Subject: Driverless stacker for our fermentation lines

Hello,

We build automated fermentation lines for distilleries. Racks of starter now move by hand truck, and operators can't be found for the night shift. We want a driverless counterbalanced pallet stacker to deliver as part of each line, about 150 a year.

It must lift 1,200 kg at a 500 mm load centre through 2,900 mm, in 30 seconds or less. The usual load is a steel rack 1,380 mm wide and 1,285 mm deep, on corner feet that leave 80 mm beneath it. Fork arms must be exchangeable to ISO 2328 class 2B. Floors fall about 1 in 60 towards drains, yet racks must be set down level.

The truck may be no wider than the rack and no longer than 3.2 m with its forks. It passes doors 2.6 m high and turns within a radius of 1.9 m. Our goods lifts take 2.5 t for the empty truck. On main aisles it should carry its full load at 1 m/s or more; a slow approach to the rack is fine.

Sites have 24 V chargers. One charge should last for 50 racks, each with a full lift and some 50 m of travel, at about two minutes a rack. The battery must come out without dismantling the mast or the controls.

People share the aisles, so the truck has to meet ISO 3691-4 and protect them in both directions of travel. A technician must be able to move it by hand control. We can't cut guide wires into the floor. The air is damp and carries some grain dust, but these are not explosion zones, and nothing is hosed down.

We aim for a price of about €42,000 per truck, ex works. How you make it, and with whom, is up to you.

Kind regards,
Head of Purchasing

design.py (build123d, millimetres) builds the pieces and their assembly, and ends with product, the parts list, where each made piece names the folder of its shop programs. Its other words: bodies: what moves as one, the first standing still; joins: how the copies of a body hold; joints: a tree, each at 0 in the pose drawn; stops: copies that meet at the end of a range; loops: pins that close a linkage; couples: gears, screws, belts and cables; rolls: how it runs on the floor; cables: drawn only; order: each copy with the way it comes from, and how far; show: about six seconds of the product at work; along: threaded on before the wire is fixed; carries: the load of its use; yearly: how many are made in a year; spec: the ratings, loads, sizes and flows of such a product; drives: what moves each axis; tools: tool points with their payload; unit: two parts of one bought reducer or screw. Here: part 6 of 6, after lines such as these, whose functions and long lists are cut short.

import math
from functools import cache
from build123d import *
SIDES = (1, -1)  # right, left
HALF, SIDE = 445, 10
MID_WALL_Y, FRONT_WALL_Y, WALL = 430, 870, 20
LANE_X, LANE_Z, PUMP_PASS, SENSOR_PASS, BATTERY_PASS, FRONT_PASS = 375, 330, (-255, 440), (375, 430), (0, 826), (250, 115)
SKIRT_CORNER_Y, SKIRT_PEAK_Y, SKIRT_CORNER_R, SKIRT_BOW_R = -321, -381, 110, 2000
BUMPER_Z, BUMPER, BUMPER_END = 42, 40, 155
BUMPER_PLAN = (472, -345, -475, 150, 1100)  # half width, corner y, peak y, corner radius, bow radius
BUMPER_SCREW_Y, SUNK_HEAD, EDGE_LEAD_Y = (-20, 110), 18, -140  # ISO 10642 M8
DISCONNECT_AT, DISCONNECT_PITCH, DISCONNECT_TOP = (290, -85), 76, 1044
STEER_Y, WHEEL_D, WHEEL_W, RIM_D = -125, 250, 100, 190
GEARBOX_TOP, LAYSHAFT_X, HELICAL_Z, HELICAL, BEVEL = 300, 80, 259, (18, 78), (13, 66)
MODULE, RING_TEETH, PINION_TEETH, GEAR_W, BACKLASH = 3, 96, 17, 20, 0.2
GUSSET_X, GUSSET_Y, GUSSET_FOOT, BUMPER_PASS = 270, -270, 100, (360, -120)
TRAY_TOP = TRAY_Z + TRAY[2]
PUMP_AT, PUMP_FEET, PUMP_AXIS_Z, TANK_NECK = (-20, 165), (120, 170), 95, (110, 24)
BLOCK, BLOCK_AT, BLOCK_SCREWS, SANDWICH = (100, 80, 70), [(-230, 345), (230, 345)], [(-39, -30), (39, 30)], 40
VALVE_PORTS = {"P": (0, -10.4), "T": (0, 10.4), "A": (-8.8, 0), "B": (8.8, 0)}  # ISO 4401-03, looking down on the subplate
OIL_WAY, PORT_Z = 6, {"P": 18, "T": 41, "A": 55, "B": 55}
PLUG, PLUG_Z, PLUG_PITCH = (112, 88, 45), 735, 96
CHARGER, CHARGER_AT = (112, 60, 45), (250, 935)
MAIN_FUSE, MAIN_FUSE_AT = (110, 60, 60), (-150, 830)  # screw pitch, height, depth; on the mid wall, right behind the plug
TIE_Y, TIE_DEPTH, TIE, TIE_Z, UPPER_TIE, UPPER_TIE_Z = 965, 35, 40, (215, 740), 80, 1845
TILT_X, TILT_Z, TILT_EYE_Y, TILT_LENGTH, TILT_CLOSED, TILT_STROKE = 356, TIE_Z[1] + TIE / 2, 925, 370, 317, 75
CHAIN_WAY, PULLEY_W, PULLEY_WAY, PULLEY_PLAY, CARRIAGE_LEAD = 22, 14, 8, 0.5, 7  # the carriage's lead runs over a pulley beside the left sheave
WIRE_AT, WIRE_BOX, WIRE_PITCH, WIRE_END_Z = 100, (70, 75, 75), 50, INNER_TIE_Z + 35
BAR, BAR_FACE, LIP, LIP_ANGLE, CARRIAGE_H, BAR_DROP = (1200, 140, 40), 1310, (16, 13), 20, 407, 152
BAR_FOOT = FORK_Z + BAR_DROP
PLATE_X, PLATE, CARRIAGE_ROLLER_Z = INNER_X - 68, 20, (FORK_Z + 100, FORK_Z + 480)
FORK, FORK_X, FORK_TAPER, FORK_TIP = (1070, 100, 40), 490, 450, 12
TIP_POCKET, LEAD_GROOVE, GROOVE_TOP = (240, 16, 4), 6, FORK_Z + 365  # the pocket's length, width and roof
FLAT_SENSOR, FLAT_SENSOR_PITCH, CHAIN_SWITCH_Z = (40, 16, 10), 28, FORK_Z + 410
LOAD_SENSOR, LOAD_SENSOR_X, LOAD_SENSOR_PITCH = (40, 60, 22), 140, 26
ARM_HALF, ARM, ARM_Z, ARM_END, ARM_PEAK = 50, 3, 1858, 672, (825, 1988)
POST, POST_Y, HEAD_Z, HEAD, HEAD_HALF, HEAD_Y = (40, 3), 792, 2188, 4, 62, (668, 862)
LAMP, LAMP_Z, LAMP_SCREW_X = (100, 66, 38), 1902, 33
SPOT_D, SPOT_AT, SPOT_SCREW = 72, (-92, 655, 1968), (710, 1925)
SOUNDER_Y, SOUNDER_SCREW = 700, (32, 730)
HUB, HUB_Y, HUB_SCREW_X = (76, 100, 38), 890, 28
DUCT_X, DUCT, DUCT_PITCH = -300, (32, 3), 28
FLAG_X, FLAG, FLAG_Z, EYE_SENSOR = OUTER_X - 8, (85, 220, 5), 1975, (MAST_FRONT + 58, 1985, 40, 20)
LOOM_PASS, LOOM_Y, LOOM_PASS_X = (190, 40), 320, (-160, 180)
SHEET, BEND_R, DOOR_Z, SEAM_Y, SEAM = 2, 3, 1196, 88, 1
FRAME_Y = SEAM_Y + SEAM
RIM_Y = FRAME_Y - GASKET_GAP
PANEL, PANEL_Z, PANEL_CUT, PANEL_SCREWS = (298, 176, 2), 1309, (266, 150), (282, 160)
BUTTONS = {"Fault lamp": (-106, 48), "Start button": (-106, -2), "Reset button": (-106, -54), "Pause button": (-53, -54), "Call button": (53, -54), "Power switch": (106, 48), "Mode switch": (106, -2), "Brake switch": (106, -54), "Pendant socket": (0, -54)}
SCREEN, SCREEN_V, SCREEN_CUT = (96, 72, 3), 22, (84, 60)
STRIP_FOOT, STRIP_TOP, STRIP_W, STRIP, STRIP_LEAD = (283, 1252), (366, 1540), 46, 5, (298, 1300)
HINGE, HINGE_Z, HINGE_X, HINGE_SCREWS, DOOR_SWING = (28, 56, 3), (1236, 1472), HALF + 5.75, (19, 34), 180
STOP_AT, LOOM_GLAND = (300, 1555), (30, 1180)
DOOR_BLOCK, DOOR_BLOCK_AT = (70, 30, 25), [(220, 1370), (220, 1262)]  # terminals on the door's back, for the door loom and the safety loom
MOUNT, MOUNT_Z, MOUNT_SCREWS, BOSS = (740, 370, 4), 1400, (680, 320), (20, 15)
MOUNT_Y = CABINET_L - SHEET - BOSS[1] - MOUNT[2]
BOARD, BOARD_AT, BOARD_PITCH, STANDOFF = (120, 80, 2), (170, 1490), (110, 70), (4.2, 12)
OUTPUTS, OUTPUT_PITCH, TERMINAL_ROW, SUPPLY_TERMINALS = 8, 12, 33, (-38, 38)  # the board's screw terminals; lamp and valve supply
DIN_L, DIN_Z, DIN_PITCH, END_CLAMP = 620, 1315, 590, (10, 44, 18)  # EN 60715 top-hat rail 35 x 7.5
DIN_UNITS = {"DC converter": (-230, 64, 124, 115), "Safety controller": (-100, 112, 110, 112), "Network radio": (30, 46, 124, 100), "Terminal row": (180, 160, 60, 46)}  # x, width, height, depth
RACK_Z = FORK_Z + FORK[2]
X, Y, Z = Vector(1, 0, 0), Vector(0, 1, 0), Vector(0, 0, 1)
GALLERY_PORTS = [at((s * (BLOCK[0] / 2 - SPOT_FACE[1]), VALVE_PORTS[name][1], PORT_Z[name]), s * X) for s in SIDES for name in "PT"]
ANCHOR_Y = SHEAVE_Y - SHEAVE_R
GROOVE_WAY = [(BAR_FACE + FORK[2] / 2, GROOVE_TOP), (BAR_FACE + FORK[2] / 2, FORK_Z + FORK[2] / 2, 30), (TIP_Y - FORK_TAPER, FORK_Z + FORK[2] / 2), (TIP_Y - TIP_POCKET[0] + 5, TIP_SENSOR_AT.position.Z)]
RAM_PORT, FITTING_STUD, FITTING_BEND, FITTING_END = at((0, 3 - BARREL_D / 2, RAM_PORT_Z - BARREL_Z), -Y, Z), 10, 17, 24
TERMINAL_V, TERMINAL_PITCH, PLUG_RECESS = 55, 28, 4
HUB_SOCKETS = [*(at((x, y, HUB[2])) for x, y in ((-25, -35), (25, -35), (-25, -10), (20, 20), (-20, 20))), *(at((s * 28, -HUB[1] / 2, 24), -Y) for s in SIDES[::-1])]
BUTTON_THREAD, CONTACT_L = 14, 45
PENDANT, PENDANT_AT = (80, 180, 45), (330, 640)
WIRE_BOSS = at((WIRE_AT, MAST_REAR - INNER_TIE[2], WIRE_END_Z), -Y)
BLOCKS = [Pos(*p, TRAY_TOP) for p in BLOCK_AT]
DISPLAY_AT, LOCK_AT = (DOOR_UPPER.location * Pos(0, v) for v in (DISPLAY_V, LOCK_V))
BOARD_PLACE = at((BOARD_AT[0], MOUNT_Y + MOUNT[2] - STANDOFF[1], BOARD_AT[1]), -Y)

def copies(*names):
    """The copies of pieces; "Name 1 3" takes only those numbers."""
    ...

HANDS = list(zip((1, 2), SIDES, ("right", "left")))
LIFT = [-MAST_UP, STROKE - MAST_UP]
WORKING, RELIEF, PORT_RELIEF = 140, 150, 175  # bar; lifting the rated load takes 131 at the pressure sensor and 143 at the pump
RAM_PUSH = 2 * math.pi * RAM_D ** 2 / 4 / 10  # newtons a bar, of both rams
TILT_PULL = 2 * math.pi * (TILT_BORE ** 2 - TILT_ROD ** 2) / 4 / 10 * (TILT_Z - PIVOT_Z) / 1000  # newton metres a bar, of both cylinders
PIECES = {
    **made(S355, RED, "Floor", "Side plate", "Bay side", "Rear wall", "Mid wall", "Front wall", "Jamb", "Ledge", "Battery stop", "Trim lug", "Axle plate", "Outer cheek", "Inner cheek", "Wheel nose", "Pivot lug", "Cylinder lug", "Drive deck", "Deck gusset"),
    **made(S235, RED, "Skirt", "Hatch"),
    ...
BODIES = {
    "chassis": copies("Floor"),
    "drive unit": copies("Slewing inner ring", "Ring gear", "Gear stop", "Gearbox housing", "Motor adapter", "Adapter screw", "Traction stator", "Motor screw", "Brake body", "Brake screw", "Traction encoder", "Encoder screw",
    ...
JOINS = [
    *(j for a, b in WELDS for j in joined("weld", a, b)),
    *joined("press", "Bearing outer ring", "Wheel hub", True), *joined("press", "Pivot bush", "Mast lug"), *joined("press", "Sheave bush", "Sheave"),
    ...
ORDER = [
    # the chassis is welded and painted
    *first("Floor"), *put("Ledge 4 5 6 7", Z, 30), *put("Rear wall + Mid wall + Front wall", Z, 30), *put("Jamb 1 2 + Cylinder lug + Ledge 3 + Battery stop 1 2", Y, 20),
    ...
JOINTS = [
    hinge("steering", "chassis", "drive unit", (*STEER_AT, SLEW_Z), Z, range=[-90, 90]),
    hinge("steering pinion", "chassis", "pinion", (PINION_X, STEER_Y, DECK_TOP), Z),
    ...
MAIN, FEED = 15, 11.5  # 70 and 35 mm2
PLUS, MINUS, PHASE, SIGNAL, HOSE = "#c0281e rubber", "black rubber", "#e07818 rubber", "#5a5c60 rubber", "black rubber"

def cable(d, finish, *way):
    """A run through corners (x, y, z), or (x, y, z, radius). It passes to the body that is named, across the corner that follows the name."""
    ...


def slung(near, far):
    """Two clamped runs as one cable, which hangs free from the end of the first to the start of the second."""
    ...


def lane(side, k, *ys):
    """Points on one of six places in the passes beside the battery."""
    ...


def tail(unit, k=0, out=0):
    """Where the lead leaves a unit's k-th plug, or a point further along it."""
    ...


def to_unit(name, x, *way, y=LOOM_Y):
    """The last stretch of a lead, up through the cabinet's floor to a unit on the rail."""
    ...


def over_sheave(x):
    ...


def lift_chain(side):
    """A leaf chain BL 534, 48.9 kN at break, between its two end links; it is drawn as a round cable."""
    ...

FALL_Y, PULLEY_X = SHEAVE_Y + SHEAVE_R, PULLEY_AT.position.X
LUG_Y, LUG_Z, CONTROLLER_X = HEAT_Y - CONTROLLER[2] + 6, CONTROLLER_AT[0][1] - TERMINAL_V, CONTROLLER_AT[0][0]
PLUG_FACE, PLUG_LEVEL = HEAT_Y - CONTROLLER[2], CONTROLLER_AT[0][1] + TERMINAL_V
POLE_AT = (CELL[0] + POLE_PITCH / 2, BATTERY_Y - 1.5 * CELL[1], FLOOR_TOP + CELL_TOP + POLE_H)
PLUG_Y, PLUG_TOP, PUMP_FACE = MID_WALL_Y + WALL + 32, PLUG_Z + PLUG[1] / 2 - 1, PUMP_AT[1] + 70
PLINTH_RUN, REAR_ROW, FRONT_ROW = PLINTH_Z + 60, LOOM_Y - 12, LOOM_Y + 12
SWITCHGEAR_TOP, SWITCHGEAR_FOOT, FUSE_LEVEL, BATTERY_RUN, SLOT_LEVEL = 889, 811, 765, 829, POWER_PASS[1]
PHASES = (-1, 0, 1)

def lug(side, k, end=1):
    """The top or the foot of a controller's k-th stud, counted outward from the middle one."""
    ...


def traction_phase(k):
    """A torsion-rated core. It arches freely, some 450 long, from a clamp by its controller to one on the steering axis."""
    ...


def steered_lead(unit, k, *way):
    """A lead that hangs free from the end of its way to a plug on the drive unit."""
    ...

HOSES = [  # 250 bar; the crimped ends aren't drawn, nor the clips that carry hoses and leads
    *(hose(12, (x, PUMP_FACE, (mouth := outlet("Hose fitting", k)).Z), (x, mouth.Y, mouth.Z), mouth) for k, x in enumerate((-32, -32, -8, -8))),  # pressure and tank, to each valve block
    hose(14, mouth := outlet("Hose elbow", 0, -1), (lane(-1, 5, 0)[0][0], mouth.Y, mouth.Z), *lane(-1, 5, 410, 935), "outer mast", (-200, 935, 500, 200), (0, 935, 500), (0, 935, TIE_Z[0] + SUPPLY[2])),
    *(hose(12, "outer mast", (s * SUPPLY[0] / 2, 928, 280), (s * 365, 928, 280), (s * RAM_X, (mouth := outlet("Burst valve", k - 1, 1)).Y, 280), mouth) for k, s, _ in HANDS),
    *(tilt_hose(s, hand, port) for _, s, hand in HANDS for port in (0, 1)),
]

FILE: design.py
POWER = [
    # battery, plug, main fuse, disconnect switch, busbar and the two contactors
    *(cable(MAIN, finish, (s * POLE_AT[0], *POLE_AT[1:]), (s * POLE_AT[0], POLE_AT[1], 636), (s * 14, PLUG_Y, 636), (s * 14, PLUG_Y, PLUG_Z - PLUG[1] / 2 + 1)) for s, finish in ((-1, PLUS), (1, MINUS))),
    cable(MAIN, PLUS, (-14, PLUG_Y, PLUG_TOP), (-14, PLUG_Y, BATTERY_RUN), (-14, 380, BATTERY_RUN), (MAIN_FUSE_AT[0] + MAIN_FUSE[0] / 2 - 8, 380, BATTERY_RUN)),
    cable(MAIN, PLUS, (MAIN_FUSE_AT[0], MID_WALL_Y - MAIN_FUSE[2], BATTERY_RUN), (MAIN_FUSE_AT[0], 310, BATTERY_RUN), (-20, 150, SLOT_LEVEL), (-20, -100, SLOT_LEVEL), (130, -100, 965), (DISCONNECT_AT[0] - 29, -100, 965)),
    cable(MAIN, MINUS, (14, PLUG_Y, PLUG_TOP), (14, PLUG_Y, BATTERY_RUN), (14, 310, BATTERY_RUN), (26, 150, SLOT_LEVEL), (26, -6, SLOT_LEVEL), (26, -6, SWITCHGEAR_TOP)),
    cable(MAIN, PLUS, (DISCONNECT_AT[0] - 29, -72, 965), (200, -72, 965), (92, -4, 965), (92, -4, SWITCHGEAR_TOP)),
    cable(MAIN, PLUS, (107, 8, 870), (193, 8, 870)), cable(MAIN, PLUS, (193, -33, 870), (-63, -33, 870)),
    # a fused feed and a return for each motor controller, and the motors' cores
    *(cable(FEED, PLUS, (x, 4, SWITCHGEAR_FOOT), (x, 4, FUSE_LEVEL), (s * 207, 4, FUSE_LEVEL)) for s, x in ((1, -80), (-1, -120))),
    *(cable(FEED, PLUS, (*lug(s, -2)[:2], FUSE_LEVEL - 17), lug(s, -2)) for s in SIDES),
    cable(FEED, MINUS, (95, -20, 825), (95, -62, 825), (lug(1, 2)[0], -62, 825), (*lug(1, 2)[:2], 660), lug(1, 2)),
    cable(FEED, MINUS, (30, -10, SWITCHGEAR_FOOT), (30, -10, FUSE_LEVEL), (-100, -10, FUSE_LEVEL), (-175, -56, FUSE_LEVEL), (lug(-1, 2)[0], -56, FUSE_LEVEL), (*lug(-1, 2)[:2], 660), lug(-1, 2)),
    *(traction_phase(k) for k in PHASES),
    *(cable(FEED, PHASE, foot := lug(-1, k, -1), (*foot[:2], 530), (x := PUMP_PASS[0] - 14 * k, LUG_Y, 448), (x, PUMP_AT[1], 448), (x, PUMP_AT[1], TRAY_TOP + PUMP_AXIS_Z + 90)) for k in PHASES),
    # the steering's fuse hangs on the input stud of the pump's
    cable(6, PLUS, (-261, 12, 775), (-313, 12, 775)), cable(6, PLUS, (-347, 12, 775), (-378, 12, 775), (-378, 12, 850), (-327, 12, 850)),
    cable(6, MINUS, (-327, -2, 830), (-385, -2, 830), (-385, LUG_Y, LUG_Z), (lug(-1, 2)[0] - 9, LUG_Y, LUG_Z)),
    cable(10, PHASE, (-230, -15, 820), (-230, -80, 820), tail("Steering servo", 0, 70), tail("Steering servo")),
    # charging, and the control supply
    *(cable(8, finish, (x := CHARGER_AT[0] + s * 5, MID_WALL_Y + WALL + PLUG_RECESS, z := CHARGER_AT[1]), (x, 385 - s * 5, z), (50 + s * 5, 385 - s * 5, z), (50 + s * 5, -2, z), (50 + s * 5, -2, SWITCHGEAR_TOP))
      for s, finish in ((1, PLUS), (-1, MINUS))),
    cable(8, MINUS, *to_unit("DC converter", -230, (70, 15, SWITCHGEAR_TOP), (70, 18, PLINTH_RUN + 25), (-150, 200, PLINTH_RUN + 25))),
]

MAST_LOOM_Y, BAR_GAP = TIE_Y + TIE_DEPTH + 9, (BAR_FACE - BAR[2] / 2, BAR_FOOT + CARRIAGE_H / 2)


def to_carriage_hub(k, level, side):
    mouth = tail("Carriage hub", k)
    return [(side * 90, mouth.Y, level), (mouth.X, mouth.Y, level), mouth]


def fork_lead(side, k, level):
    """From a tip sensor along the fork's groove, and between the bars to the hub."""
    x, (y, z) = side * FORK_X - FORK[1] / 2 + LEAD_GROOVE - 2, BAR_GAP
    top, heel, taper, tip = GROOVE_WAY
    return cable(4, MINUS, "carriage", (x, *tip), (x, *taper, 500), (x, *heel[:2], heel[2] + LEAD_GROOVE / 2), (x, top[0], z - 15), (x - 34, top[0], z), (x - 34, y, z), (side * 200, y, z), *to_carriage_hub(k, level, side))


SIGNALS = [
    # the drive wheel's encoder, one output to the motor controller and one to the safety controller, and its brake
    steered_lead("Traction encoder", 0, (x := CONTROLLER_X - 20, PLUG_FACE, PLUG_LEVEL), (x, -75, PLUG_LEVEL), (x - 20, STEER_Y - 30, PLUG_LEVEL + 30), (x - 20, STEER_Y - 30, PLUG_LEVEL + 60)),
    *(steered_lead(unit, k, *to_unit("Safety controller", entry, (x - 40, y, z), (x - 100, y, z), (x, 18, z), (x, 18, PLINTH_RUN + 5), y=REAR_ROW)[::-1])
      for unit, k, entry, x, y, z in (("Traction encoder", 1, -150, -205, STEER_Y - 22, 910), ("Brake body", 0, -138, -190, STEER_Y - 40, 922))),
    cable(5, SIGNAL, *to_unit("Safety controller", -140, tail("Steering sensor"), tail("Steering sensor", 0, 20), (PUMP_PASS[0], -180, z := PUMP_PASS[1] - 12), (PUMP_PASS[0], 90, z), (-330, 150, z), (-330, 150, 900), (-200, FRONT_ROW, 900), y=FRONT_ROW)),
    # CAN and enabling lines of the three drivers; coils and mirror contacts of the contactors; the charging socket's pilot contact
    cable(8, SIGNAL, *to_unit("Terminal row", 138, (x := CONTROLLER_X + 15, PLUG_FACE, PLUG_LEVEL), (x, -85, PLUG_LEVEL), (x, -85, 918), (240, 16, 918), (100, 18, 918), (100, 18, PLINTH_RUN))),
    cable(8, SIGNAL, *to_unit("Terminal row", 124, (-225, 15, 884), (-225, 18, PLINTH_RUN - 15), (30, 200, PLINTH_RUN - 15))),
    cable(6, SIGNAL, (-CONTROLLER_X, -15, 810), (-CONTROLLER_X, -75, 810), (-CONTROLLER_X, -75, PLUG_LEVEL), (-CONTROLLER_X, PLUG_FACE, PLUG_LEVEL)),
    cable(5, SIGNAL, *to_unit("Safety controller", -126, (-115, 12, SWITCHGEAR_TOP), (-115, 12, 915), (-175, 18, 915), (-175, 18, PLINTH_RUN + 5), y=REAR_ROW)),
    cable(5, SIGNAL, *to_unit("Safety controller", -110, (215, 10, SWITCHGEAR_TOP), (215, 10, 907), (86, 20, 907), (86, 20, PLINTH_RUN + 5), (-110, 250, PLINTH_RUN + 5), y=REAR_ROW)),
    cable(4, SIGNAL, *to_unit("Safety controller", -85, (x := CHARGER_AT[0], MID_WALL_Y + WALL + PLUG_RECESS, z := CHARGER_AT[1] + 8), (x, 405, z), (-85, 405, z), y=FRONT_ROW)),
    # scanners and safety edge
    cable(7, SIGNAL, *to_unit("Safety controller", -125, tail("Scanner"), tail("Scanner", 0, 69), (150, -215, 432), (x := SENSOR_PASS[0] - 10, -150, SENSOR_PASS[1]), (x, 200, SENSOR_PASS[1]), (x, 200, 885), (300, FRONT_ROW, 885), y=FRONT_ROW)),

    cable(7, SIGNAL, *to_unit("Safety controller", -110, tail("Scanner", 1), (0, tail("Scanner", 1).Y, z := FRONT_PASS[1]), (FRONT_PASS[0], 940, z), (FRONT_PASS[0], 835, z), (x := lane(1, 0, 0)[0][0], 835, z), *lane(1, 0, 835, 350),
                              (x, 350, 897), (300, FRONT_ROW, 897), y=FRONT_ROW)),
    cable(5, SIGNAL, *to_unit("Safety controller", -97, (BUMPER_PLAN[0], EDGE_LEAD_Y, BUMPER_Z + BUMPER / 2), (BUMPER_PASS[0], EDGE_LEAD_Y, BUMPER_Z + BUMPER / 2), (*BUMPER_PASS, 300), (*BUMPER_PASS, z := SENSOR_PASS[1] - 14),
                              (x := SENSOR_PASS[0] + 7, 215, z), (x, 215, 909), (310, FRONT_ROW, 909), y=FRONT_ROW)),
    # valves
    *(cable(5, SIGNAL, *to_unit("Terminal row", 200 + 12 * k, (x, BLOCK_AT[0][1], TRAY_TOP + BLOCK[2] + 73 + SANDWICH * (x > 0)), (x, BLOCK_AT[0][1], 700 - 25 * k)))
      for k, x in enumerate(block[0] + s * 60 for block in BLOCK_AT for s in SIDES[::-1])),
    # mast loom, and the sensors and lamps on the arm
    cable(12, MINUS, (108, LOOM_Y, DIN_Z - 30), (108, LOOM_Y, 770), (-412, LOOM_Y, 770), (-412, LOOM_Y, LANE_Z), *lane(-1, 0, 410, 945), "outer mast", (DUCT_X - 40, MAST_LOOM_Y, 560, 500), (DUCT_X, MAST_LOOM_Y, 680), (DUCT_X, MAST_LOOM_Y, 830),
          (DUCT_X, TIE_Y + 7, 930), (DUCT_X, TIE_Y + 7, 1765), (-200, TIE_Y + 7, 1765), (0, HUB_Y, 1765), tail("Sensor hub", len(HUB_SOCKETS))),
    cable(7, MINUS, "outer mast", tail("Sensor hub", 0), tail("Sensor hub", 0, 60), (-100, POST_Y - 25, 2060, 90), tail("Laser base", 0, 32), tail("Laser base")),
    cable(6, MINUS, "outer mast", tail("Sensor hub", 1), tail("Sensor hub", 1, 60), (*tuple(turn := tail("Obstacle sensor", 0, 34))[:2], 2040), turn, tail("Obstacle sensor")),
    cable(5, MINUS, "outer mast", tail("Sensor hub", 2), tail("Sensor hub", 2, 70), (SPOT_AT[0], 830, 2000), tail("Spot lamp", 0, 30), tail("Spot lamp")),
    cable(5, MINUS, "outer mast", (FLAG_X + 13, EYE_SENSOR[0], EYE_SENSOR[1] - 27), (FLAG_X + 13, EYE_SENSOR[0], 1930), (438, 1140, 1930), (438, 1060, 1930), (370, 975, 1930), (110, 975, 1930), (70, 935, 1965),
          tail("Sensor hub", 3, 36), tail("Sensor hub", 3)),
    cable(5, MINUS, "outer mast", tail("Sensor hub", 5), tail("Sensor hub", 5, 55), (0, 705, LAMP_Z), (0, ARM_END - ARM, LAMP_Z)),
    cable(5, MINUS, "outer mast", tail("Sensor hub", 6), turn := tail("Sensor hub", 6, 45), (4, SOUNDER_Y + 32, turn.Z), (4, SOUNDER_Y + 32, ARM_Z)),
    cable(7, MINUS, *to_unit("Network radio", LOOM_GLAND[0], "outer mast", tail("Radio antenna"), tail("Radio antenna", 0, 45), "chassis", (100, 720, 960, 130), (LOOM_GLAND[0], 450, LOOM_GLAND[1], 60))),
    # the carriage's lead runs over its pulley as the chains do; from its hub to the fork tips, the slack-chain switches and the load sensor
    slung(slung(cable(CARRIAGE_LEAD, MINUS, "outer mast", tail("Sensor hub", 4), tail("Sensor hub", 4, 36), (-100, 985, 1945), (PULLEY_X, ANCHOR_Y, 1945), (PULLEY_X, ANCHOR_Y, 1975)), {"through": over_sheave(PULLEY_X)}),
          cable(CARRIAGE_LEAD, MINUS, "carriage", (PULLEY_X, FALL_Y, 830), (PULLEY_X, FALL_Y, 800), tail("Carriage hub", 2, 79), tail("Carriage hub", 2))),
    fork_lead(1, 4, 770), fork_lead(-1, 0, 750),
    *(cable(4, MINUS, "carriage", (x := s * (PLATE_X - FLAT_SENSOR[2] / 2), FALL_Y + FLAT_SENSOR[0] / 2, CHAIN_SWITCH_Z), (x, 1170, CHAIN_SWITCH_Z), *to_carriage_hub(k, level, s)) for s, k, level in ((1, 3, 785), (-1, 1, 770))),
    cable(4, MINUS, "carriage", (LOAD_SENSOR_X - LOAD_SENSOR[0] / 2, (turn := tail("Carriage hub", 5, 19)).Y, turn.Z), turn, tail("Carriage hub", 5)),
    # the draw wire and its encoder's lead, and on from there to the tilt and pressure sensors
    cable(1.5, "stainless steel", "outer mast", (WIRE_AT, y := WIRE_BOSS.position.Y - BOSS[1] - 1, TIE_Z[0] + TIE + WIRE_BOX[2] + 1), "inner mast", (WIRE_AT, y, WIRE_END_Z - 5)),
    cable(5, SIGNAL, "outer mast", tail("Wire encoder", 1), tail("Wire encoder", 1, 25), tail("Tilt sensor", 0, 35), tail("Tilt sensor")),
    cable(5, SIGNAL, "outer mast", tail("Wire encoder", 2), tail("Wire encoder", 2, 94), tail("Pressure sensor", 0, 25), tail("Pressure sensor")),
    cable(5, SIGNAL, *to_unit("Terminal row", 252, "outer mast", tail("Wire encoder"), tail("Wire encoder", 0, 35), "chassis", (*lane(1, 1, 985)[0], 70), *lane(1, 1, 305), (lane(1, 1, 0)[0][0], 305, 800))),
]


def board_terminal(x, row):
    """Where a wire enters a screw terminal in the board's upper or lower row."""
    return (BOARD_PLACE * Pos(x, row * (TERMINAL_ROW + 3), BOARD[2] + 5)).position


def door_loom(d, way, x, near, far, *rest):
    """It hangs free past the hinges, from the height near in the cabinet to the height far on the door."""
    return slung(cable(d, MINUS, *way, (x, FRAME_Y + 35, near)), cable(d, MINUS, "door", (x, RIM_Y - 20, far), *rest))


def panel_lead(k, name):
    """Power switch and safety units go to the door's terminals, the others to the status screen."""
    x, v = BUTTONS[name]
    back = round(70 - x / 9 + v / 18)
    terminals = DOOR_BLOCK_AT[0] if name == "Power switch" else DOOR_BLOCK_AT[1] if name in SAFETY_UNITS else None
    end = (terminals[0] + 5 * k - 30, DOOR_FACE, terminals[1] + 4 * k - 21) if terminals else (x / 3.5, PANEL_BACK, PANEL_Z + SCREEN_V + v / 2.5)
    return cable(2.5, SIGNAL, "door", (x, CONTACT_L, PANEL_Z + v), (x, back, PANEL_Z + v), (end[0], back, end[2]), end)


DIN_TOP = {name: DIN_Z + size[2] / 2 for name, size in DIN_UNITS.items()}
PANEL_BACK, DOOR_FACE, (DOOR_X, DOOR_LEVEL) = SCREEN[2] + 19, SHEET + DOOR_BLOCK[2], DOOR_BLOCK_AT[0]
SAFETY_UNITS = ("Reset button", "Mode switch", "Brake switch", "Pendant socket")
CABINET_WIRING = [
    *(cable(5, SIGNAL, (s * (HALF - SHEET - CONTACT_L), *STOP_AT), (s * 340, *STOP_AT), (s * 340, 262, 1415), (x, 262, 1415), (x, 262, DIN_TOP["Safety controller"])) for s, x in ((1, -70), (-1, -130))),
    cable(7, PLUS, (-230, 300, DIN_TOP["DC converter"]), (-230, 300, 1404), (110, 315, 1404), (110, 315, DIN_TOP["Terminal row"])),  # with the converter's remote-on pair
    *(cable(4, SIGNAL, port := board_terminal(OUTPUT_PITCH * (k - (OUTPUTS - 1) / 2), -1), (port.X, port.Y, DIN_TOP["Terminal row"])) for k in range(OUTPUTS)),
    *(cable(3, finish, port := board_terminal(SUPPLY_TERMINALS[rail] - 5 * k, 1), (port.X, port.Y, z), (x, port.Y, z), (x, port.Y, DIN_TOP[source])) for rail, k, finish, x, z, source in (
        (0, 0, PLUS, 102, 1553, "Terminal row"), (0, 1, MINUS, 106, 1548, "Terminal row"), (0, -1, PLUS, -50, 1558, "Safety controller"), (1, 0, PLUS, -56, 1590, "Safety controller"))),
    cable(6, SIGNAL, (-107, 315, 1535), (0, 315, 1535), (90, (port := board_terminal(0, 1)).Y, 1570), (port.X, port.Y, 1570), port),
    cable(7, SIGNAL, (-107, 315, 1470), (70, 315, 1470), (130, 312, 1430), (130, 312, DIN_TOP["Terminal row"])),
    cable(6, "#28508c rubber", (-107, 305, 1445), (30, 290, 1445), (30, 290, DIN_TOP["Network radio"])),
    cable(5, SIGNAL, (53, 325, DIN_Z), (100, 325, DIN_Z)),
    cable(8, SIGNAL, (-70, MOUNT_Y - 112, 1290), (-70, 200, 1290), (120, 200, DIN_Z), (120, MOUNT_Y - 46, DIN_Z)),
    door_loom(7, [(240, MOUNT_Y - 46, DIN_Z), (240, 200, DIN_Z), (385, 200, DIN_Z), (385, 200, 1580)], 385, 1580, DOOR_LEVEL, (385, 16, DOOR_LEVEL), (DOOR_X + DOOR_BLOCK[0] / 2, 16, DOOR_LEVEL)),
    door_loom(7, [(-56, MOUNT_Y - 112, 1350), (-56, 180, 1350), (370, 180, 1350), (370, 180, 1500)], 370, 1500, z := DOOR_BLOCK_AT[1][1], (370, 16, z), (DOOR_X + DOOR_BLOCK[0] / 2, 16, z)),
    door_loom(5, [(252, MOUNT_Y - 46, z := DIN_Z - 15), (252, 215, z), (400, 215, z)], 400, z, 1480, (400, 40, 1480), (200, 70, 1490), (60, 110, 1505), ((back := DISPLAY_AT * Pos(60, 0, -36)) * Pos(0, 0, -15)).position, back.position),
    cable(6, SIGNAL, "door", (DOOR_X - 28, DOOR_FACE, DOOR_LEVEL + 9), (DOOR_X - 28, 95, DOOR_LEVEL + 9), (0, 95, PANEL_Z + 45), (0, PANEL_BACK, PANEL_Z + 45)),
    *(panel_lead(k, name) for k, name in enumerate(BUTTONS)),
    *(cable(2, finish, "door", (s * STRIP_LEAD[0], 0, STRIP_LEAD[1] + v), (s * STRIP_LEAD[0], 85, STRIP_LEAD[1] + v), (DOOR_X + 18 + s * 8, 85, DOOR_LEVEL - 4 + v), (DOOR_X + 18 + s * 8, DOOR_FACE, DOOR_LEVEL - 4 + v))
      for s in SIDES for v, finish in ((2, PLUS), (-2, MINUS))),
    # the pendant's coiled cord hangs round the right side; it is drawn at the coil's diameter
    cable(13, MINUS, "door", (0, -22, PANEL_Z - 66), (4, -22, 1182, 70), (290, -22, 1062, 400), (464, -26, 1026), "chassis", (460, 20, 880, 300), (458, 140, 735, 110), (458, 270, 760, 110), (458, 375, 920, 200),
          (458, 400, 1040), (PENDANT_AT[0], 490, 1040), (PENDANT_AT[0], 490, 905), (PENDANT_AT[0], PENDANT_AT[1] - PENDANT[1] / 2, 905)),
]

# Supply rails
#   24 V battery, 270 Ah: 310 A when driving and lifting, 500 A for seconds. On 70 mm2: plug 350 A, main fuse 325 A right behind it, disconnect switch 400 A and
#   two contactors of 400 A in series. They feed each motor controller behind a 200 A fuse, on 35 mm2, and the steering controller behind 40 A.
#   24 V control, 10 A: a 15 A fuse ahead of the contactors, the DC converter and the fused terminal row feed all electronics, and the driver board's four lamp channels.
#   The power switch closes the converter's remote-on pair; off, the truck draws nothing.
#   Charging, 50 A: the socket over the bay lid, 16 mm2, an 80 A fuse; its pilot contact bars travel. Both poles are isolated from the frame.
# Loads
#   Traction motor, 130 A and 300 A peak: right motor controller, three 35 mm2 cores. Pump motor, 160 A while lifting: left motor controller, three 35 mm2 cores.
#   Steering servo, 21 A and 33 A peak, with its encoder: steering controller, one hybrid cable.
#   Four valve solenoids, 1.3 A each: the board's other four channels, on a supply of their own. The lift valve meters by its own current amplifiers, on CAN.
#   Lamps, spot, sounder and light strips stay live in a stop; they are reached by the terminal row, the mast loom and the door loom.
# Safety controller
#   Outputs, a relay each: the coil of each contactor, the brake (1.7 A) and the board's valve supply. The contactors' mirror contacts are read before each start.
#   Inputs, on two channels: stop buttons, safety edge, rear and fork scanners; reset button, mode and brake switches and the pendant's enabling switch, on the safety loom;
#   the traction encoder's second output and the steering sensor, by which it watches speed and steering and chooses the scanners' fields.
#   Forks first, the truck keeps to 0.3 m/s, as it does under the pendant and with the forks above 500.
#   By way of the terminal row: the fork tip sensors stop travel; the slack-chain switches stop lowering; the pressure sensor stops lifting over 140 bar,
#   or over a lower setting, for 965 kg, unless the job names a load centre within 500.
# Vehicle controller
#   Navigation laser, obstacle camera and carriage sensor (the draw wire's reference mark): sensor hub and mast loom. Load sensor: carriage hub and its lead to the sensor hub.
#   Draw-wire encoder and tilt sensor, which end lift and tilt short of the cylinders' stops and hold forward tilt to 1 degree near the floor: CAN, with the pressure sensor, on their own lead. Antenna: coaxial lead to the network radio.
#   Door loom: to the door's terminals, and from there to the light strips and the status screen, which reads the start, pause and call buttons. Display: 24 V and CAN, on its own lead.
#   Signal leads and looms have several cores each, and are drawn as one cable; those to the cabinet plug into their units' keyed terminal strips
CABLES = [*(lift_chain(s) for s in SIDES), *HOSES, *POWER, *SIGNALS, *CABINET_WIRING]

product = {
    "name": "Driverless counterbalanced pallet stacker",
    "yearly": 150,
    "pieces": PIECES, "bodies": BODIES, "joins": JOINS, "joints": JOINTS, "order": ORDER, "cables": CABLES,
    "loops": [{"between": [f"{hand} tilt rod", "outer mast"], "at": (s * TILT_X, TILT_EYE_Y, TILT_Z), "axis": X} for _, s, hand in HANDS],
    "stops": [*({"joint": "lift", "at": end, "between": ["Ram rod-1", "Ram barrel-1"]} for end in LIFT), {"joint": "door", "at": DOOR_SWING, "between": ["Hinge screw-5", "Hinge screw-1"]}],
    "couples": [
        {"follows": "steering pinion", "drive": "steering", "ratio": -RING_TEETH / PINION_TEETH, "between": ["Pinion-1", "Ring gear-1"]},
        {"follows": "layshaft", "drive": "traction", "ratio": BEVEL[1] / BEVEL[0], "between": ["Gearbox layshaft-1", "Gearbox output-1"], "unit": True},
        {"follows": "traction rotor", "drive": "layshaft", "ratio": -HELICAL[1] / HELICAL[0], "between": ["Gearbox input-1", "Gearbox layshaft-1"], "unit": True},
        {"follows": "carriage", "drive": "lift", "ratio": 1, "cable": True},
    ],
    "rolls": {"along": Y, "wheels": [["traction", "Drive tyre-1"], *([f"{hand} load wheel", f"Load tyre-{k}"] for k, _, hand in HANDS)], "driven_by": "traction"},
    "drives": [
        {"joint": "traction", "by": ["Traction stator-1", "Traction rotor-1"], "rated": 185, "peak": 450, "speed": 550, "brake": True},
        {"joint": "steering", "by": ["Steering servo-1", "Steering shaft-1"], "rated": 290, "peak": 450, "speed": 60},
        # the pump's speed sets the tilt's: 5.0 l/min forward and 3.2 back
        # each of the next two names one of a pair of cylinders, and its brake is the shut seat or counterbalance valve
        {"joint": "lift", "by": ["Ram barrel-1", "Ram rod-1"], "rated": round(WORKING * RAM_PUSH), "peak": round(RELIEF * RAM_PUSH), "speed": 55, "brake": True},
        {"joint": "tilt", "by": ["Tilt barrel-1", "Tilt rod-1"], "rated": round(WORKING * TILT_PULL), "peak": round(RELIEF * TILT_PULL), "speed": 2, "brake": True},
    ],
    "tools": [{"on": "Fork-1", "at": (0, BAR_FACE + FORK[2] + 500, RACK_Z), "payload_kg": 1200}],
    "carries": [{"on": copies("Fork"), "newtons": 11800}],
    "show": [
        {"move": {"tilt": 4}, "seconds": 0.6}, {"move": {"traction": 270}, "seconds": 1.2}, {"move": {"steering": 60}, "seconds": 0.6}, {"move": {"steering": 0}, "seconds": 0.5},
        {"move": {"traction": 0}, "seconds": 1.2}, {"move": {"lift": LIFT[1]}, "seconds": 1.8}, {"move": {"tilt": 0}, "seconds": 0.5}, {"move": {"lift": 0}, "seconds": 1.6}],
    "spec": {
        "grams": 2000000,
        "volts": 24, "watts": 6000,
        "loads": [*({"in": name, "bar": PORT_RELIEF} for name in copies("Valve block")), {"joint": "steering", "newton_metres": 450},
                  {"on": "Bumper-1", "newtons": 1000, "way": -Z, "at": (0, SKIRT_PEAK_Y - 40, BUMPER_Z + BUMPER)}],  # a foot on the bumper
        "flows": [{"of": "oil", "bar": RELIEF, "in": (block * mouth * Pos(0, 0, FITTING_END - 2)).position, "out": (block * Pos(*VALVE_PORTS[port], BLOCK[2] - 2)).position, "bore": OIL_WAY - 1}
                  for block, mouths in zip(BLOCKS, (GALLERY_PORTS[:2], GALLERY_PORTS[2:])) for mouth, port in zip(mouths, "PT")],
    },
}
